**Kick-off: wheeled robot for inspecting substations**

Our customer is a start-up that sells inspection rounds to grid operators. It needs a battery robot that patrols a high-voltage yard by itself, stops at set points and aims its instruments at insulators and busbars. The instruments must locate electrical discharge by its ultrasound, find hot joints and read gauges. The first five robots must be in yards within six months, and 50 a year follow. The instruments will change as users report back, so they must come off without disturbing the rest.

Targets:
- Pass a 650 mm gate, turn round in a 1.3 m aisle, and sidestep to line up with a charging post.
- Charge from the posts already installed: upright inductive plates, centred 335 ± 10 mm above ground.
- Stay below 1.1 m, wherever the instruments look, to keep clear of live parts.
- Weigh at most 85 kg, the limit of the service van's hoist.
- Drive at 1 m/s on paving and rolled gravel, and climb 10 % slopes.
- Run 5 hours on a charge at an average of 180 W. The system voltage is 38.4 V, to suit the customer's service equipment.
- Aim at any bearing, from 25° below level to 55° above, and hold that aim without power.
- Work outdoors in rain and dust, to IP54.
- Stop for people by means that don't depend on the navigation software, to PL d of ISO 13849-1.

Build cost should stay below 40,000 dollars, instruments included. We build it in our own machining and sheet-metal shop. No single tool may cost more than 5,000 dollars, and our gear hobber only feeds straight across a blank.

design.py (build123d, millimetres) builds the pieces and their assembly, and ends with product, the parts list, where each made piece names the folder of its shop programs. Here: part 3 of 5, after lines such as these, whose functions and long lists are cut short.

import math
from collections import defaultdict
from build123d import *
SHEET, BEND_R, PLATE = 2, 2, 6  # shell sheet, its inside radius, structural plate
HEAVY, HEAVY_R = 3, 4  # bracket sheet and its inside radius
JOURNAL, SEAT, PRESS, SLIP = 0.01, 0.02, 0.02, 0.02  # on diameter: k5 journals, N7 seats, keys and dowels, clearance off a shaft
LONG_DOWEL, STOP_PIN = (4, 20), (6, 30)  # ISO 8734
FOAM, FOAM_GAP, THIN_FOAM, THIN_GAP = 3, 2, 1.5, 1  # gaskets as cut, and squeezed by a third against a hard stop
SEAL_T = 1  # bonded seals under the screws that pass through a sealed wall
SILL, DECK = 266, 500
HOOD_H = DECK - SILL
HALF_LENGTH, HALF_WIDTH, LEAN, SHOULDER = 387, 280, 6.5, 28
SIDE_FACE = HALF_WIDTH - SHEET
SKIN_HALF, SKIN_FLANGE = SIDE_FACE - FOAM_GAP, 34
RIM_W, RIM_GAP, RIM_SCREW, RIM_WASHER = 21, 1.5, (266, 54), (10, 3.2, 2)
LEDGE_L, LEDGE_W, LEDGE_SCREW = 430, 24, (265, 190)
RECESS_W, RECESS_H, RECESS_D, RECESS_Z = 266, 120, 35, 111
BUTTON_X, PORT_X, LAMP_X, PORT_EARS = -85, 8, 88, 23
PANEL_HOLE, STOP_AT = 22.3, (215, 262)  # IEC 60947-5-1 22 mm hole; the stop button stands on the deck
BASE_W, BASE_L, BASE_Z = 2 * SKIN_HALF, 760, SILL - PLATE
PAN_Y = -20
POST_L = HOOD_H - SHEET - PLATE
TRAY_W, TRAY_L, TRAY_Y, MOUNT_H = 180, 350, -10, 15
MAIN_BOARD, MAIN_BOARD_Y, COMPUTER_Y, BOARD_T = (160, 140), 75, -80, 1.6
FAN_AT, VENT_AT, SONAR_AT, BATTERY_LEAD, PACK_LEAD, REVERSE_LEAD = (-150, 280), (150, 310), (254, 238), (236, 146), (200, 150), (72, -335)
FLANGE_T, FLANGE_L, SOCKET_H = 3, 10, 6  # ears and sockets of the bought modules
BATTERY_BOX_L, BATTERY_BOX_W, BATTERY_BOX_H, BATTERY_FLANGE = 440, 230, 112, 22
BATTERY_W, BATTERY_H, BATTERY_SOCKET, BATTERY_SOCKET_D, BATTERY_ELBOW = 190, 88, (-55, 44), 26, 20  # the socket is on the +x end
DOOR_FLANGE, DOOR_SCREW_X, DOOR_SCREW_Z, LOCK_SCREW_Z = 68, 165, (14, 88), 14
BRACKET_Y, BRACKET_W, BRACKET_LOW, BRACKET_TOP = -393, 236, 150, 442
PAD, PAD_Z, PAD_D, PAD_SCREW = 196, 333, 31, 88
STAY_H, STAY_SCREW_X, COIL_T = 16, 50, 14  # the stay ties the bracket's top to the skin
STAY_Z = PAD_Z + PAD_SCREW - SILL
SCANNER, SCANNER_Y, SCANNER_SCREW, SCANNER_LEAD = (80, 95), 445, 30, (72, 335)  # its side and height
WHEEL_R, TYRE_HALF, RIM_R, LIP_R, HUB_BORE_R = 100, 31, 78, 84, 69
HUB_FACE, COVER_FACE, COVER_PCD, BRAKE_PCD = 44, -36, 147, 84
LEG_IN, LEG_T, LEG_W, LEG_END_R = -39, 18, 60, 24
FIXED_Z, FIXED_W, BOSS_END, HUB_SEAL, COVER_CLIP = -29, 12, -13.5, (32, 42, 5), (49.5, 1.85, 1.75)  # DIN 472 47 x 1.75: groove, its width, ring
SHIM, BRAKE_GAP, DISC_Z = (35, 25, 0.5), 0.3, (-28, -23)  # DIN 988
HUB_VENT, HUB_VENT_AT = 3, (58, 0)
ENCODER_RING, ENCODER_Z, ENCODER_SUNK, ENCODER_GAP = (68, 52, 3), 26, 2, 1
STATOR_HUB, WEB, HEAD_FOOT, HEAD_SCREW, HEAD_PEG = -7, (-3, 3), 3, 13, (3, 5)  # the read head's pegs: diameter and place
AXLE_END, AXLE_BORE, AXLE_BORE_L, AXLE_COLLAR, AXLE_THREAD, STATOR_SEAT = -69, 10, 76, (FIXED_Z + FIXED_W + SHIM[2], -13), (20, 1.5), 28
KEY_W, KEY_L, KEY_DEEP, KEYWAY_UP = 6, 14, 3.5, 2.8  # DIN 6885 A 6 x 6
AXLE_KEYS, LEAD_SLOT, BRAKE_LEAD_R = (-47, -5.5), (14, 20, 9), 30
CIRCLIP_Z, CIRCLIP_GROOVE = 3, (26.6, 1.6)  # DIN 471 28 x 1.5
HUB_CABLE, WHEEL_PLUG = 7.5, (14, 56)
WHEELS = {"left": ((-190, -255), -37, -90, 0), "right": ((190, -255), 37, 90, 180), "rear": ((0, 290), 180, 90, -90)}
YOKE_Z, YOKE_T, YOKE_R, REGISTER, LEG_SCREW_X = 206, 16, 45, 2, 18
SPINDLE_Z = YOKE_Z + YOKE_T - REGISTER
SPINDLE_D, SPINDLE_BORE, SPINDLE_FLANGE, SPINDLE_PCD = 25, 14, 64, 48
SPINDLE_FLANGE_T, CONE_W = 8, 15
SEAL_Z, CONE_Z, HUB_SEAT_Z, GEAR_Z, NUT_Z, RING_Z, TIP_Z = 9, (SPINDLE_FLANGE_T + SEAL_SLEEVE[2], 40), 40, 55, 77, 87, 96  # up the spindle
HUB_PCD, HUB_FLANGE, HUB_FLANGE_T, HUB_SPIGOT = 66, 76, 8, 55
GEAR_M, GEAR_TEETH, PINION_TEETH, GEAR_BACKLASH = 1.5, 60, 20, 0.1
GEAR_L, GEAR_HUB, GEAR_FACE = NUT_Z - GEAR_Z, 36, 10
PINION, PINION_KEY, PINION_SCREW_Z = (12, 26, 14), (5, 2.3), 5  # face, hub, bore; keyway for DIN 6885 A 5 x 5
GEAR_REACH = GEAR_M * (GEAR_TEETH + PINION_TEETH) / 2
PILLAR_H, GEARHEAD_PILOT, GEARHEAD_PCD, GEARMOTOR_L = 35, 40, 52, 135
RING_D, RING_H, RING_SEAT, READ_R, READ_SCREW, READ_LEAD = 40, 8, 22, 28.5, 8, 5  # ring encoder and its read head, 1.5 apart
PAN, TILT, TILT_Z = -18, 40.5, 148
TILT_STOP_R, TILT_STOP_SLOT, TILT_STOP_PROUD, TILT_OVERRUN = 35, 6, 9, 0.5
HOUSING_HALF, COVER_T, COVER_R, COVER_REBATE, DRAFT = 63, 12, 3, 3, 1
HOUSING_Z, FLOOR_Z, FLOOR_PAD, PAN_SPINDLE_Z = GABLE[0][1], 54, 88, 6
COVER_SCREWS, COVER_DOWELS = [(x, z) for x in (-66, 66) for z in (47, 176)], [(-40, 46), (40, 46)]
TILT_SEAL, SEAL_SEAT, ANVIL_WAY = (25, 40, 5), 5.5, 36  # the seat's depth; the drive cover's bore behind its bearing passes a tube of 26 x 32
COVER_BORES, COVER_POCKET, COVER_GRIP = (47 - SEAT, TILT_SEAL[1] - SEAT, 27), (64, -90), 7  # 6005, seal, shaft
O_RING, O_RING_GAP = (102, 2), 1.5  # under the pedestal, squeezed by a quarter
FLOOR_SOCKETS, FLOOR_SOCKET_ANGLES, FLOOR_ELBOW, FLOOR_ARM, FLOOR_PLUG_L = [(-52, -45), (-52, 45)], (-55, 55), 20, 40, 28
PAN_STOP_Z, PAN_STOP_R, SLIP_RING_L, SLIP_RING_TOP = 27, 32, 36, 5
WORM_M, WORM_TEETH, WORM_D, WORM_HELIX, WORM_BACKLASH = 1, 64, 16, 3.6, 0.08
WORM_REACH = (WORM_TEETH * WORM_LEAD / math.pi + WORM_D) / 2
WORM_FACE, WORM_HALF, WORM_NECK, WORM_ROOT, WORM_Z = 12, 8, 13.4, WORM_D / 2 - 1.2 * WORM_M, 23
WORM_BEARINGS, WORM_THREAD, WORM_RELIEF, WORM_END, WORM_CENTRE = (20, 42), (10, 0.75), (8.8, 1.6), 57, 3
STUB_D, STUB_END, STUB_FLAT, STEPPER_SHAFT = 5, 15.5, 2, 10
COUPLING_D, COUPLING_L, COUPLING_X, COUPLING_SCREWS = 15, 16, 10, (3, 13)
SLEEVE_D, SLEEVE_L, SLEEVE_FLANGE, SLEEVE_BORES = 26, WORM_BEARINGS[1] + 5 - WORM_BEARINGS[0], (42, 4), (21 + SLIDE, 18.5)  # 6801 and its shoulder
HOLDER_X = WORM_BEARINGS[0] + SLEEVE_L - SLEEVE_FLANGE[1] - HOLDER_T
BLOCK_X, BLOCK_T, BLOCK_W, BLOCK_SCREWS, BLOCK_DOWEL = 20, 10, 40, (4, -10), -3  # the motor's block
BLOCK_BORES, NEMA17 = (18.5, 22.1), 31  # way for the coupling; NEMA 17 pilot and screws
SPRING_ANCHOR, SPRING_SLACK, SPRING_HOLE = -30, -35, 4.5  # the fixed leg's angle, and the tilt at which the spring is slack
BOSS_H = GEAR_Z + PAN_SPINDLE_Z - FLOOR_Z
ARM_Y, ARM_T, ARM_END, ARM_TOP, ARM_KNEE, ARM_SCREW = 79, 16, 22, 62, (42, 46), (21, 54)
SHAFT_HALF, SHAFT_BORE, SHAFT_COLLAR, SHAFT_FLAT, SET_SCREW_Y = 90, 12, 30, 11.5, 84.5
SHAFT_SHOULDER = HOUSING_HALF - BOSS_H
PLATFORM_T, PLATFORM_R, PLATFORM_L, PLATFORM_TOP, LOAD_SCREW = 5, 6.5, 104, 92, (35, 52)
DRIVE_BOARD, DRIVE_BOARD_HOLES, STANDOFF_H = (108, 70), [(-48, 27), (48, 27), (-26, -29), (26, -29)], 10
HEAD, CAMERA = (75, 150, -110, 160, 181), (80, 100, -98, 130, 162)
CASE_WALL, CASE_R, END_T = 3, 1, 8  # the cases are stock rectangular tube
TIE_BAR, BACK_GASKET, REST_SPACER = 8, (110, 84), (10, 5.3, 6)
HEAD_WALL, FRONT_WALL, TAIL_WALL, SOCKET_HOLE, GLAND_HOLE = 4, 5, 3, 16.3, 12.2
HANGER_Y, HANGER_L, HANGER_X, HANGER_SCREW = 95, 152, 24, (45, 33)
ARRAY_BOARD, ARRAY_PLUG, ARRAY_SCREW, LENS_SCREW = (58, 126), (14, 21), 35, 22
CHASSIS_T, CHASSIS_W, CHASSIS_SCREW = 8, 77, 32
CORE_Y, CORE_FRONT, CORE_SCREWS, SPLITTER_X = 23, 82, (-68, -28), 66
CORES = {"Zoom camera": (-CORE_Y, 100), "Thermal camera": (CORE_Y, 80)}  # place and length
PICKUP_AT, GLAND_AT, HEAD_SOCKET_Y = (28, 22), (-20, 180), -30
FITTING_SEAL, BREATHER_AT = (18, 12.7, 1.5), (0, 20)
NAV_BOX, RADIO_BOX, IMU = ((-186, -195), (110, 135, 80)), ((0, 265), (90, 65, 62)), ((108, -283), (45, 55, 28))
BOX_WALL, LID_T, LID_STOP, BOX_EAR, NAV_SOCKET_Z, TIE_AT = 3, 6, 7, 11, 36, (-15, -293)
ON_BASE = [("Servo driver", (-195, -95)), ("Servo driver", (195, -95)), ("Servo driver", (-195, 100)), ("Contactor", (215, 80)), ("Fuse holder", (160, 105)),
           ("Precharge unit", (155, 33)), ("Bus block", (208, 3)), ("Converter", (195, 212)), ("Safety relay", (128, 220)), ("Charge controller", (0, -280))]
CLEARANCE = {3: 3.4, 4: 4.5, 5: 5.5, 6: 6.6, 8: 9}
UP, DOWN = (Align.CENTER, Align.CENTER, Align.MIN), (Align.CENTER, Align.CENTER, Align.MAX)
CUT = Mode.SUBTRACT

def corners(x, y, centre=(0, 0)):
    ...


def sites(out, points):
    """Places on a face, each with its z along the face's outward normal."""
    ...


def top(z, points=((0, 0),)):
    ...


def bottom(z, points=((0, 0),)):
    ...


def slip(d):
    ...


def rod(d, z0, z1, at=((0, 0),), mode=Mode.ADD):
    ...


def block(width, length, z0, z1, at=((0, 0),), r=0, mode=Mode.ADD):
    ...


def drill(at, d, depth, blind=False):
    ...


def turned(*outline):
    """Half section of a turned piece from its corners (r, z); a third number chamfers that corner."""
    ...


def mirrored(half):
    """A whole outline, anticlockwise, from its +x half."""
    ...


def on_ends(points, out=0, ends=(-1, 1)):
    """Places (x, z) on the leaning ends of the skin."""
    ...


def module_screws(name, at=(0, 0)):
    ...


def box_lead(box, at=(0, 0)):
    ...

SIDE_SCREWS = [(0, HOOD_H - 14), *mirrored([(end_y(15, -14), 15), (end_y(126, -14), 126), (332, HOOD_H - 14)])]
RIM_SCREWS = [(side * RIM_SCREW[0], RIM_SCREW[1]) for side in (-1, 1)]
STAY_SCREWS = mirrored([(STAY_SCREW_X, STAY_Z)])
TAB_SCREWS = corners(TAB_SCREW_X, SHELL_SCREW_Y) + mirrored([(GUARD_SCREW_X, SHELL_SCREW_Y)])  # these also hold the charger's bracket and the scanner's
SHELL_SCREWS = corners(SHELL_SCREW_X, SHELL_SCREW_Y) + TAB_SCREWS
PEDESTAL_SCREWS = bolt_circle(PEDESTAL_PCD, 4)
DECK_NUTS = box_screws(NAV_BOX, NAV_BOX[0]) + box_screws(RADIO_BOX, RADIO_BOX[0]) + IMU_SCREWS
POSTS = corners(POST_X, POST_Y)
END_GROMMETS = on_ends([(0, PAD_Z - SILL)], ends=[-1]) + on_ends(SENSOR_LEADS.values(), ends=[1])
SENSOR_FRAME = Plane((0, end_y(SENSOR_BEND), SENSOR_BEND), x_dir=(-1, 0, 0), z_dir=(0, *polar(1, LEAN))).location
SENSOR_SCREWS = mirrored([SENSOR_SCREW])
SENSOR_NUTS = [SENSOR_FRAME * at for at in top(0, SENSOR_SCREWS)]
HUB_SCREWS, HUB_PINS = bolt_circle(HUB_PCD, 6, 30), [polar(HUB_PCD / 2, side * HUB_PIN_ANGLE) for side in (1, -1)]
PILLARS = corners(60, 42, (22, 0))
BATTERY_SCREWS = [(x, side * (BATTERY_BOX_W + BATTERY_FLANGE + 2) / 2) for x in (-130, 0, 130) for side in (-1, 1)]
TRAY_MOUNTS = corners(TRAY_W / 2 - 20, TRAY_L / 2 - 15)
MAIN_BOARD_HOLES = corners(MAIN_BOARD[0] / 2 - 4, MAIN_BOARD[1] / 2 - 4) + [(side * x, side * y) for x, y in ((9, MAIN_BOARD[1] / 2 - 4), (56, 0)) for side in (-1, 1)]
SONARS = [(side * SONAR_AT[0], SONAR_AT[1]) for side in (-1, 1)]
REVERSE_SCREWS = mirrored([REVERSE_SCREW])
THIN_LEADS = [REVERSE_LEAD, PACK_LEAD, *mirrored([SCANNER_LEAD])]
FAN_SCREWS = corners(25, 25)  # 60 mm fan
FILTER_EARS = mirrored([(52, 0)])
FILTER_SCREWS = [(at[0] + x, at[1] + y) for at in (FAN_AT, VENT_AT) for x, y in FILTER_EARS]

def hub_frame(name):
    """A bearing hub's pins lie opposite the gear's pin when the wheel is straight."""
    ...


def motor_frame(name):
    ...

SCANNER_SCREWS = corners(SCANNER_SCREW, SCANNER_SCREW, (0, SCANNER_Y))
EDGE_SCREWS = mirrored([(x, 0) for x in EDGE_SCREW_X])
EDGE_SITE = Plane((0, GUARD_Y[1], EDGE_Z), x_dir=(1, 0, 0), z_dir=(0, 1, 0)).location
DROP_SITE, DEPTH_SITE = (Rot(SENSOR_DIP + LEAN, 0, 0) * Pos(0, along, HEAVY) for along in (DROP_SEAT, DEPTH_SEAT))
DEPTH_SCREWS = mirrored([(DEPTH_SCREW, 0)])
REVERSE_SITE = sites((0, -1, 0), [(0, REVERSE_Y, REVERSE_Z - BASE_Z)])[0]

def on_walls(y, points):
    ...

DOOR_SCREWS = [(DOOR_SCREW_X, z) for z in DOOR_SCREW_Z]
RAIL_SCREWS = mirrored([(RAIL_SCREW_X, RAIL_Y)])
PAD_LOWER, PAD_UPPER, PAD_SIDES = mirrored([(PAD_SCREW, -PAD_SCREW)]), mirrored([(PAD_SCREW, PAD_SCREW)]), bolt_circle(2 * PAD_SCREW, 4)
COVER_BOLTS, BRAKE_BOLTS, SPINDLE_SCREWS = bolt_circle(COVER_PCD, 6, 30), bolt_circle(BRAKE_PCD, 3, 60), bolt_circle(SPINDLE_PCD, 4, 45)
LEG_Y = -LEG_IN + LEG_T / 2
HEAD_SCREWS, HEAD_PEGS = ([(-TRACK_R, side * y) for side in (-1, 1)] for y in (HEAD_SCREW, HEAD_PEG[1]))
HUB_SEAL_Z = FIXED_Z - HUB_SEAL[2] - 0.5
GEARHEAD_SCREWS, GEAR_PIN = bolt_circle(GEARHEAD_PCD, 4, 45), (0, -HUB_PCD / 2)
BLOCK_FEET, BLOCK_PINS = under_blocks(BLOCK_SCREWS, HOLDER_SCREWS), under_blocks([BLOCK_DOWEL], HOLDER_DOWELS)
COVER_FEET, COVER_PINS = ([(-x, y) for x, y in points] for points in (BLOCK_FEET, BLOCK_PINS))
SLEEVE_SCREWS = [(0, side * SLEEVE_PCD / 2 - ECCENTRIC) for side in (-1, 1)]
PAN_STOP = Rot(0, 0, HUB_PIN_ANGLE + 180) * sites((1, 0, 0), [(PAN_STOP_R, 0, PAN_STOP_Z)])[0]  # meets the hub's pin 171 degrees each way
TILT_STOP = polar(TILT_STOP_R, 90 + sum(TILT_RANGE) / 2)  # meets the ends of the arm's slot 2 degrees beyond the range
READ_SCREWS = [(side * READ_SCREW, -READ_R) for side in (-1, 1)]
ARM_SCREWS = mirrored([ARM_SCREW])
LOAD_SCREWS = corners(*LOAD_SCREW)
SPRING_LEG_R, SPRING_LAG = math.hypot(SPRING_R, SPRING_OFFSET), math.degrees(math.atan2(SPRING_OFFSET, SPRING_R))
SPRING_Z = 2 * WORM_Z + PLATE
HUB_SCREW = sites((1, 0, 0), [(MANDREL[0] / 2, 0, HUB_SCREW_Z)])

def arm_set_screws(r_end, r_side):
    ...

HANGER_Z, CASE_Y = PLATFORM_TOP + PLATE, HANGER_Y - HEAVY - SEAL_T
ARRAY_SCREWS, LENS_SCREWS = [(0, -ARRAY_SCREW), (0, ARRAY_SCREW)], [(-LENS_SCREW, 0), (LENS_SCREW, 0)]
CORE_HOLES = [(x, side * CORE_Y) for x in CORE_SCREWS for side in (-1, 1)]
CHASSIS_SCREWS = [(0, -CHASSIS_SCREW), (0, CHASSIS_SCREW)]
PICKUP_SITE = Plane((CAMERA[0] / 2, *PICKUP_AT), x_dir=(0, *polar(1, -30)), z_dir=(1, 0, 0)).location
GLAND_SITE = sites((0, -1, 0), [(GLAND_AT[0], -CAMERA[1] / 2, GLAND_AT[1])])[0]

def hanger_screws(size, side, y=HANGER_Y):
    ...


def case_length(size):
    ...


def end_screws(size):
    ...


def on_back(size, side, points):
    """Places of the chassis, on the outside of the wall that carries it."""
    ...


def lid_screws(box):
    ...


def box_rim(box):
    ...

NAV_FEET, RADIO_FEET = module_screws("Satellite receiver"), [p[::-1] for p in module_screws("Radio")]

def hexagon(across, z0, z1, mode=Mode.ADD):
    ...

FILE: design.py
def make_air_filter():
    with BuildPart() as frame:
        block(116, 68, 0, FLANGE_T, r=6)
        block(92, 68, 0, 8, r=3)
        block(84, 8, 4, 8, [(0, 13 * row) for row in range(-2, 3)], r=2, mode=CUT)  # the mat lies behind the louvres
        drill(top(FLANGE_T, FILTER_EARS), CLEARANCE[4], FLANGE_T)
    return frame.part


def make_port_membrane():
    with BuildPart() as patch:
        block(60, 126, 0, 0.2, r=6)
        rod(24, 0, 0.2, mode=CUT)
    return patch.part


def make_rubber_mount():
    with BuildPart() as mount:
        rod(15, 0, MOUNT_H)
        rod(4, -6, 0)
        rod(4, MOUNT_H - 7, MOUNT_H, mode=CUT)
    return mount.part


def make_sonar():
    with BuildPart() as sensor:
        rod(18, -34, 0)
        revolve(turned((0, 0), (12, 0), (12, 23, 2), (0, 23)), Axis.Z)
    return sensor.part


def make_grommet(hole, bore, sheet):
    with BuildPart() as grommet:
        rod(hole, -sheet, 0)
        rod(hole + 5, 0, 2)
        rod(hole + 1.4, -sheet - 2, -sheet)
        rod(bore, -sheet - 2, 2, mode=CUT)
    return grommet.part


def make_power_button():
    with BuildPart() as button:
        revolve(turned((0, -42), (11, -42), (11, 0), (19, 0), (19, 20, 3), (8, 20), (6, 38, 2), (0, 38)), Axis.Z)
    return button.part


def make_stop_button():
    with BuildPart() as button:
        revolve(turned((0, -42), (11, -42), (11, 0), (14, 0), (14, 18), (20, 18), (20, 30, 5), (0, 30)), Axis.Z)
    return button.part


def make_release_switch():
    with BuildPart() as switch:
        revolve(turned((0, -42), (11, -42), (11, 0), (15, 0), (15, 16, 2), (0, 16)), Axis.Z)
        block(9, 2, 8, 16, mode=CUT)
    return switch.part


def make_lamp():
    with BuildPart() as lamp:
        revolve(turned((0, -18), (4, -18), (4, 0), (6, 0), (6, 4, 2), (0, 4)), Axis.Z)
    return lamp.part


def make_service_port():
    """Lies behind the panel, whose inner face is z = 0."""
    with BuildPart() as port:
        block(2 * PORT_EARS + 10, 14, -7, 0, r=5)
        block(21, 12, -28, 4, r=1)
        block(13, 6, -4, 4, mode=CUT)
        rod(3, -7, 0, [(-PORT_EARS, 0), (PORT_EARS, 0)], CUT)
    return port.part


def make_socket(collar):
    with BuildPart() as socket:
        rod(16, -8, collar + 9)
        rod(24, 0, collar)
    return socket.part


def make_long_socket():
    with BuildPart() as socket:
        add(make_socket(NAV_COLLAR))
        hexagon(30, 0, 6)
    return socket.part


def make_elbow_plug(reach, d=22):
    """Sits on a socket's collar; its cable leaves along +x."""
    with BuildPart() as plug:
        revolve(turned((8, 0), (d / 2 + 1, 0, 1), (d / 2 + 1, 8), (d / 2, 8), (d / 2, reach + 11, 3), (0, reach + 11), (0, 9), (8, 9)), Axis.Z)
        with Locations(*sites((1, 0, 0), [(0, 0, reach)])):
            Cylinder(9.5, 24, align=UP)
    return plug.part


def make_floor_socket():
    """Its arm reaches out from under the housing along +x."""
    with BuildPart() as socket:
        revolve(turned((0, -8), (8, -8), (8, 0), (11, 0), (11, FLOOR_ELBOW + 11, 3), (0, FLOOR_ELBOW + 11)), Axis.Z)
        with Locations(*sites((1, 0, 0), [(0, 0, FLOOR_ELBOW)])):
            Cylinder(9.5, FLOOR_ARM, align=UP)
            Cylinder(8, FLOOR_ARM + 9, align=UP)
    return socket.part


def make_floor_plug():
    with BuildPart() as plug:
        revolve(turned((8, 0), (12, 0, 1), (12, 12, 1), (11, 12), (11, FLOOR_PLUG_L), (0, FLOOR_PLUG_L), (0, 9), (8, 9)), Axis.Z)
    return plug.part


def make_wheel_plug():
    """A mated pair in the line of the hub's cable."""
    r, length = WHEEL_PLUG[0] / 2, WHEEL_PLUG[1]
    with BuildPart() as pair:
        revolve(turned((0, 0), (r, 0, 2), (r, length, 2), (0, length)), Axis.Z)
    return pair.part


def make_blue_plug():
    with BuildPart() as plug:
        revolve(turned((8, 0), (15, 0, 2), (15, 22, 4), (5, 22), (5, 30), (0, 30), (0, 9), (8, 9)), Axis.Z)
        with Locations(*sites((0, -1, 0), [(0, -9, 12)])):  # its dust cap hangs below
            Cylinder(11, 24, align=UP)
    return plug.part


def make_gland():  # M12
    with BuildPart() as gland:
        revolve(turned((0, -8), (6, -8), (6, 5.5), (8.3, 5.5), (8.3, 22, 2.5), (0, 22)), Axis.Z)
        hexagon(15, 0, 3.5)
        rod(5, -8, 22, mode=CUT)
    return gland.part


def make_breather():  # M12
    with BuildPart() as vent:
        revolve(turned((0, -8), (6, -8), (6, 4), (8, 4), (8, 7, 1), (0, 7)), Axis.Z)
        hexagon(17, 0, 4)
        rod(6, -8, 3, mode=CUT)  # the membrane lies under the cap
    return vent.part


def make_pickup():
    with BuildPart() as pickup:
        revolve(turned((0, -8), (6, -8), (6, 0), (9, 0), (9, 26, 2), (0, 26)), Axis.Z)
        with Locations(*sites((1, 0, 0), [(0, 0, 19)])):
            Cylinder(6, 30, align=UP)
        with Locations(*sites((1, 0, 0), [(28, 0, 19)])):
            Cylinder(14, 32, align=UP)
        fillet(pickup.edges().group_by(Axis.X)[-1], 6)
    return pickup.part


def make_cable_tie():
    with BuildPart() as tie:
        block(16, 16, 0, 4, r=2)
        block(2, 4, 4, 42)
    return tie.part


def make_disc(d, t, z=0):
    with BuildPart() as disc:
        rod(d, z, z + t)
    return disc.part


def make_array_camera():
    """Its lens looks toward -z."""
    with BuildPart() as camera:
        block(2 * LENS_SCREW + 8, 20, 0, BOARD_T, r=2)
        rod(14, -14, 0)
        block(10, 8, BOARD_T, 6)
        drill(top(BOARD_T, LENS_SCREWS), 3.2, BOARD_T)
    return camera.part


def make_camera_core(length):
    """Stands on the chassis; its lens looks toward -x."""
    with BuildPart() as core:
        block(length, 30, 0, 2, [(length / 2 - CORE_FRONT, 0)], r=2)
        block(length, 42, 2, 44, [(length / 2 - CORE_FRONT, 0)], r=2)
        with Locations(*sites((-1, 0, 0), [(-CORE_FRONT, 0, CAMERA[0] / 2 - CASE_WALL - CHASSIS_T)])):
            Cylinder(10, 30, align=UP)
        rod(3, 0, 6, [(x, 0) for x in CORE_SCREWS], CUT)
    return core.part


# ---------------------------------------------------------------- putting it together
PLACES, BODIES, JOINS, KEPT = defaultdict(list), defaultdict(list), [], {}
X, Y, Z = Vector(1, 0, 0), Vector(0, 1, 0), Vector(0, 0, 1)


def way(frame, direction):
    return (frame * Pos(direction)).position - frame.position


def place(piece, at, body):
    PLACES[piece].append(at)
    BODIES[body].append(f"{piece}-{len(PLACES[piece])}")
    return BODIES[body][-1]


class Bench:
    """One stage of assembly, in its own frame: it places copies and keeps the steps in their order."""

    def __init__(self, frame, body):
        self.frame, self.body, self.steps = frame, body, []

    def step(self, names, direction, travel):
        self.steps.append({"put": names, "from": way(self.frame, direction), "travel": travel} if self.steps else {"put": names})

    def put(self, piece, at=Pos(), come=Z, travel=60, body=None, join=None):
        name = place(piece, self.frame * at, body or self.body)
        self.step([name], come, travel)
        if join:
            JOINS.append([name, *join])
        return name

    def each(self, piece, places, travel=40, body=None, join=None):
        """Screws and the like, each along its own axis."""
        names, runs = [], defaultdict(list)
        for at in places:
            names.append(place(piece, self.frame * at, body or self.body))
            runs[tuple(round(v, 6) for v in way(at, Z))].append(names[-1])
        for direction, run in runs.items():
            self.step(run, direction, travel)
        JOINS.extend([name, *join] for name in names if join)
        return names

    def sealed(self, screw, places, travel=40, body=None):
        """Screws, each on a bonded seal."""
        self.each(f"Bonded seal {screw.split()[-1][:2]}", places, travel, body)
        self.each(screw, [at * Pos(0, 0, SEAL_T) for at in places], travel, body)

    def unit(self, halves, at, come, travel):
        """The fixed and the moving part of a bought unit, as (piece, body)."""
        names = [place(piece, self.frame * at, body) for piece, body in halves]
        self.step(names, come, travel)
        return names

    def bearing(self, size, at, come, housing, bodies, travel=40):
        inner, outer = self.unit([(f"Bearing {size} inner", bodies[0]), (f"Bearing {size} outer", bodies[1])], at, come, travel)
        JOINS.extend([[outer, housing, "press"]] if housing else [])
        return inner

    def take(self, name, bench, come, travel):
        self.steps.append({"group": name, "steps": bench.steps})
        self.step(["@" + name], come, travel)


def flipped(places, sheet):
    """The same holes, seen from the other face of the sheet."""
    return [at * Pos(0, 0, -sheet) * Rot(180, 0, 0) for at in places]


def angle_in(frame, at):
    x = way(frame.inverse() * at, X)
    return math.degrees(math.atan2(x.Y, x.X))


def fit_bearing_hub(bench, inner_body, outer_body, pins):
    hub = bench.put("Bearing hub", body=outer_body)
    bench.each("Stop pin", pins, body=outer_body, join=(hub, "press"))
    for at, come in ((Pos(0, 0, CONE_Z[0]), -Z), (Pos(0, 0, GEAR_Z) * Rot(180, 0, 0), Z)):
        bench.bearing("32005X", at, come, hub, (inner_body, outer_body))
    bench.put("Spindle seal", Pos(0, 0, SEAL_Z), -Z, 30, outer_body, (hub, "press"))


def clamp_ring(bench, at, shaft, body):
    """An encoder ring's set screw, which lets it come off again."""
    bench.each("Set screw M3x4", [at * site for site in sites(Y, [(0, shaft / 2 + 4, RING_H / 2)])], 20, body)


def wheel_frames(name):
    at, angle, _, _ = WHEELS[name]
    fork = Pos(*at) * Rot(0, 0, angle)
    return fork, fork * Pos(0, 0, WHEEL_R) * Rot(90, 0, 0) * Rot(0, 0, 90), motor_frame(name)


def build_wheel(name):
    """The hub cover and its screws go on with flange sealant."""
    frame, fork, wheel = wheel_frames(name)[1], f"{name} fork", f"{name} wheel"
    bench, outer, inner = Bench(frame, fork), Bench(frame, wheel), Bench(frame, wheel)
    axle = bench.put("Axle")
    bench.put("Key", Pos(STATOR_SEAT / 2 - KEY_DEEP, 0, AXLE_KEYS[1]), X, 20, join=(axle, "press"))
    bench.unit([("Brake magnet", fork), ("Brake disc", wheel)], Pos(), Z, 80)
    stator = bench.put("Wheel stator", join=(axle, "press"))
    bench.put("Circlip", Pos(0, 0, CIRCLIP_Z), travel=50)
    bench.put("Wheel read head")
    bench.each("Cap screw M3x8", top(WEB[1] + HEAD_FOOT, HEAD_SCREWS))
    bench.put("Shim", Pos(0, 0, FIXED_Z + FIXED_W), -Z, 70)
    cover = inner.put("Hub cover")
    inner.put("Hub seal", Pos(0, 0, HUB_SEAL_Z), join=(cover, "press"))
    inner.bearing("6005", Pos(0, 0, FIXED_Z), Z, cover, (fork, wheel))
    inner.put("Cover circlip", Pos(0, 0, FIXED_Z + FIXED_W), travel=20)
    inner.each("Vent patch", top(DISC_Z[0], [HUB_VENT_AT]), join=(cover, "glue"))
    bench.take(f"{name} hub cover", inner, -Z, 70)
    bench.put("Seal sleeve", Pos(0, 0, LEG_IN), -Z, 50, join=(axle, "glue"))
    bench.each("Button screw M4x12", bottom(COVER_FACE, BRAKE_BOLTS), body=wheel)
    shell = outer.put("Hub shell")
    outer.bearing("6003", Pos(0, 0, 29), -Z, shell, (fork, wheel), 90)
    outer.put("Wheel encoder ring", Pos(0, 0, ENCODER_Z), -Z, 80, join=(shell, "glue"))
    rotor = outer.put("Wheel rotor", Pos(0, 0, -6), -Z, 80, join=(shell, "glue"))
    outer.put("Tyre", come=-Z, travel=80, join=(shell, "glue"))
    bench.take(f"{name} hub shell", outer, Z, 90)
    bench.each("Button screw M4x12", bottom(COVER_FACE, COVER_BOLTS), body=wheel)
    bench.put("Key", Pos(10 - KEY_DEEP, 0, AXLE_KEYS[0]), X, 90, join=(axle, "press"))
    KEPT[name] = {"wheel motor": [stator, rotor], "axle": axle}
    return bench


WHEEL_PLUG_AT = Vector(0, 26 - AXLE_END, WHEEL_R + 28)  # behind the leg: the wheel comes off with its own short lead


def fit_wheel_unit(chassis, name):
    """A fork with its wheel goes up through the base; gear, nut and motor follow from above."""
    fork_frame, wheel_frame, side_frame = wheel_frames(name)
    _, angle, _, side = WHEELS[name]
    fork, pinion_body = f"{name} fork", f"{name} pinion"
    chassis.each("Motor pillar", [side_frame * at for at in top(SILL, PILLARS)])
    chassis.each("Button screw M5x12", [side_frame * at for at in bottom(BASE_Z, PILLARS)])
    hub = Bench(hub_frame(name) * Pos(0, 0, SPINDLE_Z), "chassis")
    fit_bearing_hub(hub, fork, "chassis", top(HUB_SEAT_Z - HUB_FLANGE_T, HUB_PINS))
    chassis.take(f"{name} bearing hub", hub, -Z, 60)
    chassis.each("Cap screw M5x14", [hub_frame(name) * at for at in bottom(BASE_Z - HUB_FLANGE_T, HUB_SCREWS)])

    leg, axle = Bench(fork_frame, fork), fork_frame.inverse() * wheel_frame
    leg.put("Yoke", Pos(0, 0, YOKE_Z))
    spindle = leg.put("Spindle", Pos(0, 0, SPINDLE_Z))
    leg.put("Seal sleeve", Pos(0, 0, SPINDLE_Z + SPINDLE_FLANGE_T), travel=100, join=(spindle, "glue"))
    leg.each("Cap screw M6x16", bottom(YOKE_Z + 6, SPINDLE_SCREWS))
    leg.put("Leg", axle * Pos(0, 0, LEG_IN - LEG_T), -Z)
    leg.each("Cap screw M8x20", top(YOKE_Z + YOKE_T - 8.5, [(s * LEG_SCREW_X, LEG_Y) for s in (-1, 1)]))
    leg.take(f"{name} wheel", build_wheel(name), -Y, 130)
    leg.each("Axle nut", [axle * at for at in bottom(LEG_IN - LEG_T)])
    leg.each("Axle bush", [axle * at for at in bottom(AXLE_END)], join=(KEPT[name]["axle"], "press"))
    leg.put("Wheel plug", Pos(*WHEEL_PLUG_AT), Y, 20)
    chassis.take(f"{name} fork", leg, -Z, 120)

    up = fork_frame * Pos(0, 0, SPINDLE_Z)
    chassis.put("Key", up * Pos(SPINDLE_D / 2 - KEY_DEEP, 0, GEAR_Z + GEAR_L / 2 - 1), way(up, X), 20, fork, (spindle, "press"))
    chassis.steps[-1]["path"] = [way(up, X * 5), Z * 50]
    pinned = Bench(up * Pos(0, 0, GEAR_Z), fork)
    gear = pinned.put("Steering gear")
    pinned.each("Stop pin", bottom(GEAR_L, [GEAR_PIN]), join=(gear, "press"))
    chassis.take(f"{name} steering gear", pinned, Z, 60)
    chassis.put("Locknut", up * Pos(0, 0, NUT_Z), body=fork)
    chassis.put("Spindle encoder ring", up * Pos(0, 0, RING_Z), body=fork)
    clamp_ring(chassis, up * Pos(0, 0, RING_Z), RING_SEAT - 2 * SLIP, fork)
    chassis.put("Spindle bush", up * Pos(0, 0, TIP_Z), body=fork, join=(spindle, "press"))

    drive = Bench(side_frame * Pos(0, 0, SILL + PILLAR_H), "chassis")
    output = Pos(GEAR_REACH, 0, PLATE) * Rot(0, 0, 180 + 180 / PINION_TEETH - (angle - side) * GEAR_TEETH / PINION_TEETH)
    drive.put("Motor plate")
    motor = [place("Steering gearmotor", drive.frame * Pos(GEAR_REACH, 0, PLATE), "chassis"), place("Gearmotor output", drive.frame * output, pinion_body)]
    drive.step(motor, Z, 60)
    drive.each("Flat screw M5x12", bottom(0, [(x + GEAR_REACH, y) for x, y in GEARHEAD_SCREWS]))
    drive.put("Read head", Pos(-READ_R, 0, PLATE) * Rot(0, 0, -90))
    drive.each("Cap screw M3x10", bottom(0, [(-READ_R, s * READ_SCREW) for s in (-1, 1)]))
    hub_end = output * Pos(0, 0, SPINDLE_Z + GEAR_Z + 1 - SILL - PILLAR_H - PLATE)
    pinion = drive.put("Pinion", hub_end, -Z, body=pinion_body)
    drive.each("Set screw M5x6", [hub_end * at for at in sites(Y, [(0, slip(PINION[2]) + 6, PINION_SCREW_Z)])], 20, pinion_body)
    chassis.take(f"{name} steering drive", drive, Z, 80)
    chassis.each("Button screw M5x12", [side_frame * at for at in top(SILL + PILLAR_H + PLATE, PILLARS)], 160)
    KEPT[name].update({"steering motor": motor, "gears": [pinion, gear]})


def fit_module(bench, name, at, screw="Cap screw M4x8"):
    bench.put(name, at, way(at, Z))
    bench.each(screw, [at * site for site in top(FLANGE_T, module_screws(name))])


def fit_sensor(bench, name, at):
    bench.put(name, at, way(at, Z), 40)
    bench.put("Panel nut M18", at * Pos(0, 0, -HEAVY - 4), way(at, -Z), 35)


def build_scanner():
    bench = Bench(Pos(0, 0, BASE_Z), "chassis")
    bench.put("Scanner bracket")
    bench.put("Safety edge", EDGE_SITE, Y)
    bench.each("Button screw M5x10", [EDGE_SITE * at for at in bottom(-HEAVY, EDGE_SCREWS)])
    bench.put("Laser scanner", Pos(0, SCANNER_Y, -HEAVY), -Z)
    bench.each("Button screw M4x8", top(0, SCANNER_SCREWS))
    return bench


def fit_ground_sensors(chassis):
    bench = Bench(Pos(0, 0, SILL) * SENSOR_FRAME, "chassis")
    bench.put("Sensor bracket")
    fit_sensor(bench, "Drop sensor", DROP_SITE)
    bench.each("Depth camera", [DEPTH_SITE])
    bench.each("Button screw M4x8", [DEPTH_SITE * at for at in bottom(-HEAVY, DEPTH_SCREWS)], 20)
    chassis.take("ground sensors", bench, Y, 60)
    chassis.each("Button screw M4x10", [bench.frame * at for at in top(HEAVY, SENSOR_SCREWS)], 25)


TRAY_AT = Pos(0, TRAY_Y, SILL + MOUNT_H)
COMPUTER_AT, MAIN_BOARD_AT = TRAY_AT * Pos(0, COMPUTER_Y, SHEET), TRAY_AT * Pos(0, MAIN_BOARD_Y, STANDOFF_H)


def fit_electrics(chassis):
    for name, at in ON_BASE:
        fit_module(chassis, name, Pos(*at, SILL))
    chassis.put("Fan", Pos(*FAN_AT, SILL))
    chassis.each("Cap screw M4x30", [Pos(*FAN_AT) * at for at in top(SILL + 25, FAN_SCREWS)], 50)
    chassis.each("Air filter", bottom(BASE_Z, [FAN_AT, VENT_AT]))
    chassis.each("Button screw M4x8", bottom(BASE_Z - FLANGE_T, FILTER_SCREWS))
    chassis.each("Ultrasonic sensor", bottom(BASE_Z, SONARS), 60)
    for grommet, places in (("Plate grommet", [BATTERY_LEAD]), ("Lead grommet", THIN_LEADS)):
        chassis.each(grommet, top(SILL, places), join=("Base plate-1", "snap"))
    chassis.put("Sonar bracket", Pos(0, 0, BASE_Z), -Z)
    chassis.each("Button screw M5x8", bottom(BASE_Z - HEAVY, REVERSE_SCREWS), 120)
    fit_sensor(chassis, "Ultrasonic sensor", Pos(0, 0, BASE_Z) * REVERSE_SITE)
    chassis.each("Rubber mount", [Pos(0, TRAY_Y) * at for at in top(SILL, TRAY_MOUNTS)])
    bench = Bench(TRAY_AT, "chassis")
    tray = bench.put("Electronics tray")
    bench.each("Clinch nut M4", bottom(0, module_screws("Computer", (0, COMPUTER_Y))), join=(tray, "press"))
    bench.each("Board standoff", top(0, [(x, y + MAIN_BOARD_Y) for x, y in MAIN_BOARD_HOLES]), join=(tray, "press"))
    fit_module(bench, "Computer", Pos(0, COMPUTER_Y, SHEET))
    bench.put("Motion board", Pos(0, MAIN_BOARD_Y, STANDOFF_H))
    bench.each("Cap screw M3x6", [Pos(0, MAIN_BOARD_Y) * at for at in top(STANDOFF_H + BOARD_T, MAIN_BOARD_HOLES)])
    chassis.take("electronics", bench, Z, 60)
    chassis.each("Button screw M4x8", [TRAY_AT * at for at in top(SHEET, TRAY_MOUNTS)])


FOOT = Pos(0, PAN_Y, DECK)
PAN_FRAME = FOOT * Rot(0, 0, PAN)
TILT_FRAME = PAN_FRAME * Pos(0, 0, TILT_Z) * Rot(0, TILT, 0)
NEAR_COVER, FAR_COVER = (PAN_FRAME * Plane((0, s * HOUSING_HALF, TILT_Z), x_dir=(-s, 0, 0), z_dir=(0, s, 0)).location for s in (-1, 1))
PAN_DRIVE, TILT_DRIVE = PAN_FRAME * Pos(0, 0, FLOOR_Z), FAR_COVER * Rot(0, 180, 0)
DRIVE_BOARD_AT = NEAR_COVER * Rot(0, 180, 0) * Pos(0, 0, STANDOFF_H)


def build_worm_drive(name, frame, wheel, wheel_at):
    """frame: z up the wheel's axis from the face that carries the blocks; the worm lies along x on the -y side."""
    bench, rotor = Bench(frame, "pan"), f"{name} worm"
    along = lambda x, s: Plane((x, -WORM_REACH, WORM_Z), x_dir=Y, z_dir=(s, 0, 0)).location
    spin = -WORM_TEETH * (angle_in(frame, wheel_at) - 270)
    worm_at, motor_at = along(0, 1) * Rot(0, 0, spin), along(BLOCK_X + BLOCK_T, -1)
    coupling_at = worm_at * Pos(0, 0, COUPLING_X)
    on_worm, on_motor = (coupling_at * at for at in sites(X, [(STUB_FLAT + 4, 0, z) for z in COUPLING_SCREWS]))
    motor = [place("Stepper", frame * motor_at, "pan"), place("Stepper shaft", frame * motor_at * Rot(0, 0, -spin), rotor)]
    bench.step(motor, X, 40)
    bench.put("Coupling", coupling_at, -X, 20, rotor)
    bench.each("Set screw M3x4", [on_motor], 30, rotor)
    bench.put("Motor block", along(BLOCK_X, 1), -X, 40)
    bench.each("Cap screw M3x10", [along(BLOCK_X, 1) * at for at in bottom(3.2, corners(NEMA17 / 2, NEMA17 / 2))])
    shaft, (near, far) = Bench(frame, "pan"), (along(-x, -1) for x in WORM_BEARINGS)
    worm = shaft.put("Worm", worm_at, body=rotor)
    JOINS.append([shaft.bearing("6801", near, -X, None, (rotor, "pan"), 50), worm, "press"])
    shaft.put("Worm sleeve", near, -X, 50)
    shaft.bearing("6801", far, -X, None, (rotor, "pan"))
    shaft.put("Worm nut", far * Pos(0, 0, 5), -X, 20, rotor)  # run up until the play is just gone
    shaft.put("Worm block", along(-HOLDER_X, -1), X, 70)
    shaft.each("Cap screw M3x10", [near * at for at in top(SLEEVE_L, SLEEVE_SCREWS)], 20)  # tightened once the wheel is in mesh
    bench.take(rotor, shaft, -X, 60)
    bench.each("Set screw M3x4", [on_worm], 30, rotor)
    bench.put("Read head", Pos(0, -READ_R, 2 * WORM_Z) * Rot(0, 180, 0))
    bridge, t, head_screw, block_screw = ("Spring plate", PLATE, "M3x10", "M4x12") if name == "tilt" else ("Sensor bridge", SHEET, "M3x6", "M4x8")
    plate = bench.put(bridge, Pos(0, 0, 2 * WORM_Z))
    bench.each("Lead bush", top(2 * WORM_Z + t, [(0, -READ_R)]), 20, join=(plate, "press"))
    bench.each(f"Cap screw {head_screw}", top(2 * WORM_Z + t, READ_SCREWS))
    bench.each(f"Button screw {block_screw}", top(2 * WORM_Z + t, BLOCK_FEET[::2]))
    KEPT[name] = {"motor": motor, "gears": [worm, wheel]}
    return bench


def lay_cover(bench, piece):
    cover = bench.put(piece)
    bench.put("Cover gasket", Pos(0, 0, THIN_GAP - THIN_FOAM), -Z)
    return cover


def fit_cover_seal(bench, cover, z, come):
    bench.put("Shaft seal", Pos(0, 0, z) * Rot(180, 0, 0), come, join=(cover, "press"))


def fit_cover_bearing(bench, cover):
    return bench.bearing("6005", Pos(0, 0, -BOSS_H), -Z, cover, ("tilt", "pan"))


def case_frame(size, side):
    return TILT_FRAME * Plane((size[2] + END_T, side * (CASE_Y - size[0] / 2), size[4]), x_dir=Y, z_dir=X).location


def chassis_frame(size, side):
    return TILT_FRAME * Plane((HANGER_X, side * (CASE_Y - CASE_WALL), size[4]), x_dir=X, z_dir=(0, -side, 0)).location


def tail_of(size):
    return Pos(0, 0, case_length(size)) * Rot(0, 180, 0)


HEAD_PLUG = case_frame(HEAD, -1) * Pos(0, HEAD_SOCKET_Y, case_length(HEAD) + END_T)
HEAD_ELBOW = 35
FLOOR_SITES = [Pos(*at, HOUSING_Z) * Rot(0, 0, angle) * Rot(180, 0, 0) for at, angle in zip(FLOOR_SOCKETS, FLOOR_SOCKET_ANGLES)]
FLOOR_PLUGS = [at * sites(X, [(FLOOR_ARM, 0, FLOOR_ELBOW)])[0] for at in FLOOR_SITES]
ARRAY_SEAT = HEAD_WALL - END_T
ARRAY_Z, SPLITTER_AT = ARRAY_SEAT + THIN_GAP + BOARD_T, Pos(SPLITTER_X, 0, CHASSIS_T)


def fit_through_wall(bench, piece, site, wall, turn=0):
    """An M12 fitting on its bonded seal, with a nut inside."""
    bench.each("Bonded seal M12", [site], 20)
    bench.each(piece, [site * Pos(0, 0, FITTING_SEAL[2])], 20)
    bench.put("Panel nut M12", site * Pos(0, 0, -wall - 3) * Rot(0, 0, turn), way(site, -Z), 20)

def fit_instrument(bench, size, side):
    """An instrument is built and closed by itself, then stood on the heads of its bracket's screws and screwed to the bracket."""
    is_head = size is HEAD
    title = "Head" if is_head else "Camera"
    frame, tilt = case_frame(size, side), bench.frame.inverse() * TILT_FRAME
    case, inside, front, tail = Bench(frame, "tilt"), Bench(chassis_frame(size, side), "tilt"), Bench(frame, "tilt"), Bench(frame * tail_of(size), "tilt")
    tube = case.put(f"{title} case")
    case.each(f"{title} tie bar", top(FOAM_GAP, end_screws(size)), 260, join=(tube, "glue"))  # epoxy, flush with both ends
    inside.put("Instrument chassis")
    plate = front.put(f"{title} front")
    for end, carrier in ((front, plate), (tail, tail.put(f"{title} tail"))):
        end.put(f"{title} gasket", join=(carrier, "glue"))
    fit_through_wall(tail, "Breather", bottom(-END_T, [BREATHER_AT])[0], TAIL_WALL)
    if is_head:
        fit_module(inside, "Array processor", Pos(0, 0, CHASSIS_T) * Rot(0, 0, 90))
        front.put("Head window", Pos(0, 0, 0.2 - END_T), -Z, join=(plate, "glue"))
        front.each("Port membrane", bottom(-END_T), join=(plate, "glue"))
        front.put("Array gasket", Pos(0, 0, ARRAY_SEAT))
        front.each("Spacer M3", top(ARRAY_SEAT, ARRAY_SCREWS + LENS_SCREWS))
        front.put("Array board", Pos(0, 0, ARRAY_SEAT + THIN_GAP))
        front.each("Cap screw M3x6", top(ARRAY_Z, ARRAY_SCREWS))
        front.each("Board pillar", top(ARRAY_Z, LENS_SCREWS))
        front.put("Array camera", Pos(0, 0, ARRAY_Z + STANDOFF_H))
        front.each("Cap screw M3x6", top(ARRAY_Z + STANDOFF_H + BOARD_T, LENS_SCREWS))
        socket = tail.put("Socket", tail.frame.inverse() * HEAD_PLUG, -Z)
        tail.put("Panel nut M16", tail.frame.inverse() * HEAD_PLUG * Pos(0, 0, -TAIL_WALL - 4))
        tail.put("Head plug", tail.frame.inverse() * HEAD_PLUG * Pos(0, 0, 3) * Rot(0, 0, -90), -Z, join=(socket, "press"))
    else:
        for core, (y, _) in CORES.items():
            inside.put(core, Pos(0, y, CHASSIS_T))
        inside.each("Flat screw M3x12", bottom(0, CORE_HOLES))
        fit_module(inside, "Power splitter", SPLITTER_AT)
        for pane, y in (("Camera window", -CORE_Y), ("Thermal window", CORE_Y)):
            front.put(pane, Pos(0, y, 0.2 - END_T), -Z, join=(plate, "glue"))
    case.take(f"{title} inside", inside, -Z, 260)
    case.each("Flat screw M3x8", on_back(size, side, CHASSIS_SCREWS))
    for piece, site, turn, end in () if is_head else (("Sound pickup", PICKUP_SITE, 30, -1), ("Gland", GLAND_SITE, 0, 1)):
        fit_through_wall(case, piece, site, CASE_WALL, turn)
        case.steps[-1]["path"] = [way(frame * site, Z * -9), way(frame, Z * 60 * end)]
    case.take(f"{title} front", front, -Z, 60)
    case.take(f"{title} tail", tail, Z, 60)
    case.sealed("Button screw M3x20", [end * at for end in (Pos(), tail_of(size)) for at in bottom(-END_T, end_screws(size))], 30)
    case.put("Back gasket", frame.inverse() * inside.frame * Pos(0, 0, -CASE_WALL - THIN_FOAM), X * side, 20, join=(tube, "glue"))
    case.each("Bonded seal M5", on_back(size, side, corners(*HANGER_SCREW)), join=(tube, "glue"))  # between case and bracket
    bench.take(title.lower(), case, way(tilt, Z), 160)
    bench.steps[-1]["path"] = [way(TILT_FRAME, Y * -5 * side), way(TILT_FRAME, Z * 160)]
    bench.sealed("Button screw M5x14", [tilt * at for at in hanger_screws(size, side)], body="tilt")


def build_pan_tilt():
    bench = Bench(PAN_FRAME, "pan")
    local = PAN_FRAME.inverse()
    housing = bench.put("Pan housing")
    for side in (-1, 1):
        bench.each("Dowel", sites((0, side, 0), [(x, side * (HOUSING_HALF - 7), z) for x, z in COVER_DOWELS]), join=(housing, "press"))
    hub = Bench(PAN_FRAME * Pos(0, 0, PAN_SPINDLE_Z), "pan")
    fit_bearing_hub(hub, "chassis", "pan", bottom(HUB_SEAT_Z, HUB_PINS[:1]))
    bench.take("pan bearing hub", hub, -Z, 40)
    bench.each("Cap screw M5x14", bottom(PAN_SPINDLE_Z + HUB_SEAT_Z - HUB_FLANGE_T, HUB_SCREWS))
    up = local * FOOT * Pos(0, 0, PAN_SPINDLE_Z)
    post = Bench(PAN_FRAME * up, "chassis")
    spindle = post.put("Spindle")
    post.put("Seal sleeve", Pos(0, 0, SPINDLE_FLANGE_T), travel=100, join=(spindle, "glue"))
    bench.take("pan spindle", post, -Z, 120)
    bench.put("Shim", up * Pos(0, 0, GEAR_Z), body="chassis")
    bench.steps[-1]["path"] = [Z * (TIP_Z - GEAR_Z + 3), way(PAN_FRAME, Y * 110)]
    bench.put("Key", up * Pos(SPINDLE_D / 2 - KEY_DEEP, 0, GEAR_Z + GEAR_L / 2 - 1), body="chassis", join=(spindle, "press"))
    bench.steps[-1]["path"] = [way(FOOT, X * 8), way(PAN_FRAME, Y * 100)]
    for piece, z in (("Worm wheel", GEAR_Z), ("Locknut", NUT_Z), ("Spindle encoder ring", RING_Z)):
        bench.put(piece, up * Pos(0, 0, z), body="chassis")
        bench.steps[-1]["path"] = [Z * (TIP_Z - z + 3), way(PAN_FRAME, Y * 110)]
    clamp_ring(bench, up * Pos(0, 0, RING_Z), RING_SEAT - 2 * SLIP, "chassis")
    capsule, _ = bench.unit([("Slip ring", "chassis"), ("Slip ring rotor", "pan")], up * Pos(0, 0, TIP_Z), Z, 40)
    bench.steps[-1]["path"] = [Z * (SLIP_RING_L + 3), way(PAN_FRAME, Y * 110)]
    JOINS.append([capsule, spindle, "glue"])
    bench.take("pan drive", build_worm_drive("pan", PAN_DRIVE, "Worm wheel-1", FOOT), -Y, 70)
    bench.each("Long dowel", bottom(HOUSING_Z + LONG_DOWEL[1], BLOCK_PINS), join=(housing, "press"))
    bench.sealed("Cap screw M4x14", bottom(FLOOR_Z - COVER_GRIP, BLOCK_FEET))
    bench.put("Pedestal", local * FOOT, -Z, body="chassis")  # on flange sealant, like the hub
    bench.put("Pedestal seal", Pos(0, 0, O_RING_GAP / 2), -Z, body="chassis")
    bench.each("Flat screw M6x12", [local * FOOT * at for at in bottom(0, SPINDLE_SCREWS)], body="chassis")
    bench.each("Long dowel", [local * FOOT * PAN_STOP], 30, "chassis", ("Pedestal-1", "press"))
    KEPT["floor sockets"] = bench.each("Floor socket", FLOOR_SITES)

    far, axle = Bench(FAR_COVER, "pan"), Bench(TILT_FRAME * Plane((0, 0, 0), x_dir=-Z, z_dir=Y).location, "tilt")
    shaft = axle.put("Tilt shaft")
    cover = lay_cover(far, "Drive cover")
    JOINS.append([fit_cover_bearing(far, cover), shaft, "press"])
    far.each("Long dowel", top(COVER_T + TILT_STOP_PROUD - LONG_DOWEL[1], [TILT_STOP]), join=(cover, "press"))
    axle.put("Key", Pos(SPINDLE_D / 2 - KEY_DEEP, 0, SHAFT_SHOULDER - GEAR_L / 2 + 1), X, 20, join=(shaft, "press"))
    wheel_at = Pos(0, 0, SHAFT_SHOULDER) * Rot(180, 0, 0)
    wheel = axle.put("Worm wheel", wheel_at)
    axle.put("Shim", wheel_at)  # gauged from the cover's bearing before the shaft is pressed in
    ring_at = Pos(0, 0, HOUSING_HALF - 2 * WORM_Z + 1)
    axle.put("Tilt encoder ring", ring_at, -Z, 130)
    clamp_ring(axle, ring_at, SHAFT_COLLAR, "tilt")
    far.take("tilt shaft", axle, -Z, 60)  # with the inner ring standing on a tube
    fit_cover_seal(far, cover, COVER_T - SEAL_SEAT + TILT_SEAL[2], Z)  # over a thimble on the shaft's flat
    far.take("tilt drive", build_worm_drive("tilt", TILT_DRIVE, wheel, axle.frame * wheel_at), -Y, 100)
    far.each("Long dowel", top(COVER_T - LONG_DOWEL[1], COVER_PINS), join=(cover, "press"))
    far.sealed("Cap screw M4x14", top(COVER_GRIP, COVER_FEET))
    spring_at = FAR_COVER.inverse() * TILT_DRIVE * Pos(0, 0, SPRING_Z)  # spring and hub go on with the shaft at the slack tilt; the worm then winds them up
    hub_at = spring_at * Pos(0, 0, 1) * Rot(0, 0, 270 - TILT)
    far.put("Balance spring", spring_at * Rot(0, 0, SPRING_ANCHOR - SPRING_LAG), -Z, 120)
    far.put("Spring hub", hub_at, -Z, 120, "tilt")
    far.each("Flat screw M4x12", [hub_at * at for at in HUB_SCREW], body="tilt")
    bench.take("drive cover", far, Y, 170)

    near = Bench(NEAR_COVER, "pan")
    cover = lay_cover(near, "Board cover")
    fit_cover_seal(near, cover, FIXED_W + SEAL_SEAT - BOSS_H, -Z)
    fit_cover_bearing(near, cover)
    near.each("Board pillar", bottom(0, DRIVE_BOARD_HOLES))
    near.put("Positioner board", NEAR_COVER.inverse() * DRIVE_BOARD_AT, -Z)
    near.each("Cap screw M3x6", bottom(-STANDOFF_H - BOARD_T, DRIVE_BOARD_HOLES))
    bench.take("board cover", near, -Y, 70)
    bench.sealed("Cap screw M4x16", on_walls(HOUSING_HALF + COVER_GRIP, COVER_SCREWS))

    tilt = local * TILT_FRAME
    arms = [tilt * Plane((0, s * ARM_Y, 0), x_dir=(-s, 0, 0), z_dir=(0, s, 0)).location for s in (-1, 1)]
    bench.each("Tilt arm", arms, body="tilt")
    bench.each("Set screw M6x10", [arm * at for arm in arms for at in arm_set_screws(SHAFT_FLAT + 10, SPINDLE_D / 2 + 10)], 20, "tilt")
    bridge = Bench(TILT_FRAME, "tilt")
    platform = bridge.put("Platform")
    bridge.each("Clinch nut M5", flipped(on_walls(ARM_Y + PLATFORM_T, ARM_SCREWS) + top(PLATFORM_TOP, LOAD_SCREWS), PLATFORM_T), join=(platform, "press"))
    bridge.put("Adapter plate", Pos(0, 0, PLATFORM_TOP))
    bridge.put("Head bracket")
    bridge.put("Camera bracket")
    under_head, under_camera = LOAD_SCREWS[::2], LOAD_SCREWS[1::2]
    bridge.each("Cap screw M5x16", top(HANGER_Z + HEAVY, under_head))
    bridge.each("Spacer M5", top(HANGER_Z + HEAVY, under_camera))
    bridge.each("Cap screw M5x25", top(HANGER_Z + HEAVY + REST_SPACER[2], under_camera))
    bench.take("platform", bridge, way(tilt, Z), 80)
    bench.each("Cap screw M5x12", [arm * at for arm in arms for at in top(ARM_T - 6, ARM_SCREWS)], body="tilt")
    fit_instrument(bench, HEAD, -1)
    fit_instrument(bench, CAMERA, 1)
    return bench


SHELL_FRAME = Pos(0, 0, SILL)
SIDES = [SHELL_FRAME * Rot(0, 0, turn) * Plane.YZ.location for turn in (180, 0)]
PANELS = [side * Pos(0, RECESS_Z, SIDE_FACE - RECESS_D + SHEET) for side in SIDES]
NAV_PLUG = Pos(*NAV_BOX[0], DECK) * Pos(0, -NAV_BOX[1][1] / 2, NAV_SOCKET_Z) * Rot(90, 0, 0)
NAV_COLLAR = 36


def build_deck_box(title, box, module, feet, turn):
    bench, height = Bench(Pos(*box[0], DECK), "chassis"), box[1][2]
    tub = bench.put(f"{title} box")
    bench.each("Insert", top(box_rim(box), lid_screws(box)) + top(BOX_WALL + 6, feet), 80, join=(tub, "press"))
    if box is NAV_BOX:
        socket = bench.put("Long socket", bench.frame.inverse() * NAV_PLUG, -Y)
        bench.put("Panel nut M16", bench.frame.inverse() * NAV_PLUG * Pos(0, 0, -BOX_WALL - 4), Y, 20)
        bench.put("Blue plug", bench.frame.inverse() * NAV_PLUG * Pos(0, 0, NAV_COLLAR), -Y, join=(socket, "press"))
    fit_module(bench, module, Pos(0, 0, BOX_WALL + 6) * Rot(0, 0, turn), "Cap screw M3x8")
    bench.put(f"{title} gasket", Pos(0, 0, box_rim(box)))
    bench.put(f"{title} lid", Pos(0, 0, height - LID_T))
    bench.each("Flat screw M3x12", top(height, lid_screws(box)))
    return bench


def build_hood():
    bench = Bench(SHELL_FRAME, "chassis")
    skin = bench.put("Skin")
    for end in (-1, 1):
        bench.each("Clinch nut M6", top(SHEET, [p for p in SHELL_SCREWS if p[1] * end > 0]), join=(skin, "press"))
        bench.steps[-1]["path"] = [Z * 8, Y * -40 * end, Z * -40]
    bench.each("Blind nut M3", flipped(on_ends(RIM_SCREWS), SHEET), join=(skin, "press"))
    bench.each("Blind nut M4", bottom(HOOD_H - SHEET, DECK_NUTS) + flipped(SENSOR_NUTS, SHEET), join=(skin, "press"))
    for side in SIDES:  # TIG, stitched inside; the gasket covers the seam
        bench.put("Hoop", SHELL_FRAME.inverse() * side * Pos(0, 0, SKIN_HALF - PLATE), way(side, Z), join=(skin, "weld"))
    bench.put("Charger stay", Plane((0, BRACKET_Y + HEAVY, STAY_Z), x_dir=Y, z_dir=X).location, -Y)
    bench.sealed("Button screw M5x12", flipped(on_ends(STAY_SCREWS, ends=[-1]), SHEET))
    bench.each("Skin grommet", END_GROMMETS, join=(skin, "snap"))
    bench.each("Skin grommet", top(HOOD_H, [box_lead(box, box[0]) for box in (NAV_BOX, RADIO_BOX)]), join=(skin, "snap"))
    bench.put("Stop button", Pos(*STOP_AT, HOOD_H))
    bench.put("Panel nut M22", Pos(*STOP_AT, HOOD_H - SHEET - 4), -Z)
    frame = Bench(FOOT * Pos(0, 0, -SHEET - PLATE), "chassis")
    frame.put("Support plate")
    for at in POSTS:
        frame.put("Post", Pos(*at, -POST_L), -Z)
    frame.each("Flat screw M6x20", top(PLATE, POSTS))
    bench.take("frame", frame, -Z, 260)
    bench.take("pan-tilt", build_pan_tilt(), Z, 60)
    bench.each("Cap screw M6x20", [Pos(0, PAN_Y) * at for at in bottom(HOOD_H - SHEET - PLATE, PEDESTAL_SCREWS)])
    for title, box, module, feet, turn in (("Navigation", NAV_BOX, "Satellite receiver", NAV_FEET, 0), ("Radio", RADIO_BOX, "Radio", RADIO_FEET, 90)):
        bench.take(f"{title} box", build_deck_box(title, box, module, feet, turn), Z, 40)
    bench.put("Inertial unit", Pos(*IMU[0], HOOD_H))
    bench.each("Button screw M4x10", top(HOOD_H + FLANGE_T, DECK_NUTS))
    bench.put("Cable tie", Pos(*TIE_AT, HOOD_H), join=(skin, "glue"))
    for socket, at in zip(KEPT["floor sockets"], FLOOR_PLUGS):
        bench.each("Floor plug", [SHELL_FRAME.inverse() * PAN_FRAME * at], 20, "pan", (socket, "press"))
    return bench


def fit_side_panel(chassis, side, panel, button, port):
    bench, out = Bench(side, "chassis"), way(side, Z)
    plate = bench.put("Side plate", Pos(0, 0, SIDE_FACE))
    rim = bench.put("Side rim", Plane.YZ.location.inverse() * Pos(SIDE_FACE, 0, 0), -Z, join=(plate, "weld"))  # TIG, ground flush
    rim_screws = [SHELL_FRAME * site for site in on_ends([(out.X * RIM_SCREW[0], RIM_SCREW[1])], RIM_GAP + SHEET)]
    bench.put("Side ledge", Plane((0, 0, SIDE_FACE), x_dir=X, z_dir=Y).location, -Z, join=(plate, "weld"))
    at = side.inverse() * panel
    bench.put("Recess tray", at * Pos(0, 0, -SHEET), -Z, join=(plate, "weld"))  # all round, and its corners shut
    bench.put("Side gasket", Pos(0, 0, SIDE_FACE - FOAM), -Z, join=(plate, "glue"))  # after coating; the ledge is welded from above only, and guides its lower run
    bench.each("Spacer M4", bottom(SIDE_FACE, SIDE_SCREWS), join=(plate, "glue"))
    bench.each("Rim washer", [side.inverse() * site for site in flipped(rim_screws, SHEET)], 20, join=(rim, "glue"))
    bench.put(button, at * Pos(BUTTON_X, 0), travel=90)
    bench.put("Panel nut M22", at * Pos(BUTTON_X, 0, -SHEET - 4), -Z)
    bench.put("Status lamp", at * Pos(LAMP_X, 0))
    bench.put("Panel nut M8", at * Pos(LAMP_X, 0, -SHEET - 3), -Z)
    bench.put(port, at * Pos(PORT_X, 0, -SHEET), -Z)
    bench.each("Button screw M3x8", [at * site for site in top(0, [(PORT_X + s * PORT_EARS, 0) for s in (-1, 1)])])
    chassis.take(f"{button.lower()} panel", bench, out, 110)
    chassis.sealed("Button screw M4x10", [side * site for site in top(HALF_WIDTH, SIDE_SCREWS)])
    chassis.each("Button screw M4x12", bottom(BASE_Z, [p for p in corners(*LEDGE_SCREW) if p[0] * out.X > 0]))
    chassis.each("Button screw M3x8", rim_screws)


BATTERY_PLUG = Plane((BATTERY_BOX_L / 2 + 4, BATTERY_SOCKET[0], BASE_Z - BATTERY_BOX_H + SHEET + BATTERY_SOCKET[1]), x_dir=Y, z_dir=X).location


def build_battery_box():
    bench = Bench(Pos(0, 0, BASE_Z - BATTERY_BOX_H), "chassis")
    bench.put("Battery tray")
    bench.put("Battery rail", Pos(0, 0, SHEET), travel=120)
    bench.each("Button screw M4x8", bottom(0, RAIL_SCREWS))
    bench.put("Battery", Pos(0, 0, SHEET), travel=120)
    for piece, turn in (("Socket door", Rot(0, 0, 0)), ("Battery door", Rot(0, 0, 180))):
        door = Bench(bench.frame * turn, "chassis")
        leaf = door.put(piece)
        door.each("Clinch nut M4", flipped(on_walls(BATTERY_BOX_W / 2 - SHEET, DOOR_SCREWS), SHEET), join=(leaf, "press"))
        bench.take(leaf, door, way(turn, X), 90)
        bench.each("Button screw M5x10", [turn * at for at in sites(X, [(BATTERY_BOX_L / 2 + SHEET, 0, LOCK_SCREW_Z)])])
    bench.each("Button screw M4x8", on_walls(BATTERY_BOX_W / 2, mirrored(DOOR_SCREWS)))
    return bench


PAD_FRAME, COIL_Z = Pos(0, BRACKET_Y, PAD_Z) * Rot(90, 0, 0), PLATE + PAD_D - BOX_WALL - COIL_T


def fit_charger(chassis):
    bench, pad = Bench(PAD_FRAME, "chassis"), Bench(PAD_FRAME, "chassis")
    bracket = bench.put("Charger bracket", Rot(-90, 0, 0))
    bench.each("Clinch nut M5", bottom(-HEAVY, PAD_LOWER), 20, join=(bracket, "press"))
    chassis.take("charger bracket", bench, -Y, 70)
    plate = pad.put("Charger plate")
    pad.put("Plate grommet", Pos(0, 0, PLATE), join=(plate, "snap"))
    lid = Bench(PAD_FRAME * Pos(0, 0, PLATE), "chassis")
    cover = lid.put("Charger cover")
    lid.each("Insert", bottom(0, PAD_SIDES), join=(cover, "press"))
    lid.put("Charging coil", Pos(0, 0, COIL_Z - PLATE), -Z, join=(cover, "glue"))
    pad.take("charger cover", lid, Z, 50)
    pad.each("Flat screw M3x10", bottom(0, PAD_SIDES))
    chassis.take("receiver", pad, -Y, 30)
    for screw, points in (("Cap screw M5x12", PAD_LOWER), ("Cap screw M5x16", PAD_UPPER)):
        chassis.each(screw, [PAD_FRAME * at for at in top(PLATE, points)], 50)


def build_robot():
    chassis = Bench(Pos(), "chassis")
    chassis.put("Base plate", Pos(0, 0, BASE_Z))
    for name in WHEELS:
        fit_wheel_unit(chassis, name)
    fit_electrics(chassis)
    chassis.take("hood", build_hood(), Z, 260)  # its sill flanges, like the bearing hubs, go on with flange sealant
    chassis.each("Cap screw M6x20", [Pos(0, PAN_Y) * at for at in bottom(BASE_Z, POSTS)])
    fit_charger(chassis)
    chassis.take("scanner", build_scanner(), -Z, 60)
    chassis.each("Cap screw M6x16", bottom(BASE_Z - HEAVY, TAB_SCREWS), 25)
    chassis.each("Cap screw M6x12", bottom(BASE_Z, [p for p in SHELL_SCREWS if p not in TAB_SCREWS]), 25)
    fit_ground_sensors(chassis)
    chassis.take("battery box", build_battery_box(), -Z, 60)
    chassis.each("Button screw M5x8", bottom(BASE_Z - SHEET, BATTERY_SCREWS))
    for side, panel, fittings in zip(SIDES, PANELS, (("Power button", "Service port"), ("Release switch", "Release socket"))):
        fit_side_panel(chassis, side, panel, *fittings)
    chassis.each("Battery plug", [BATTERY_PLUG], 20, join=("Battery-1", "press"))
    return chassis.steps


def copies(piece, shape):
    return [at * shape for at in PLACES[piece]]
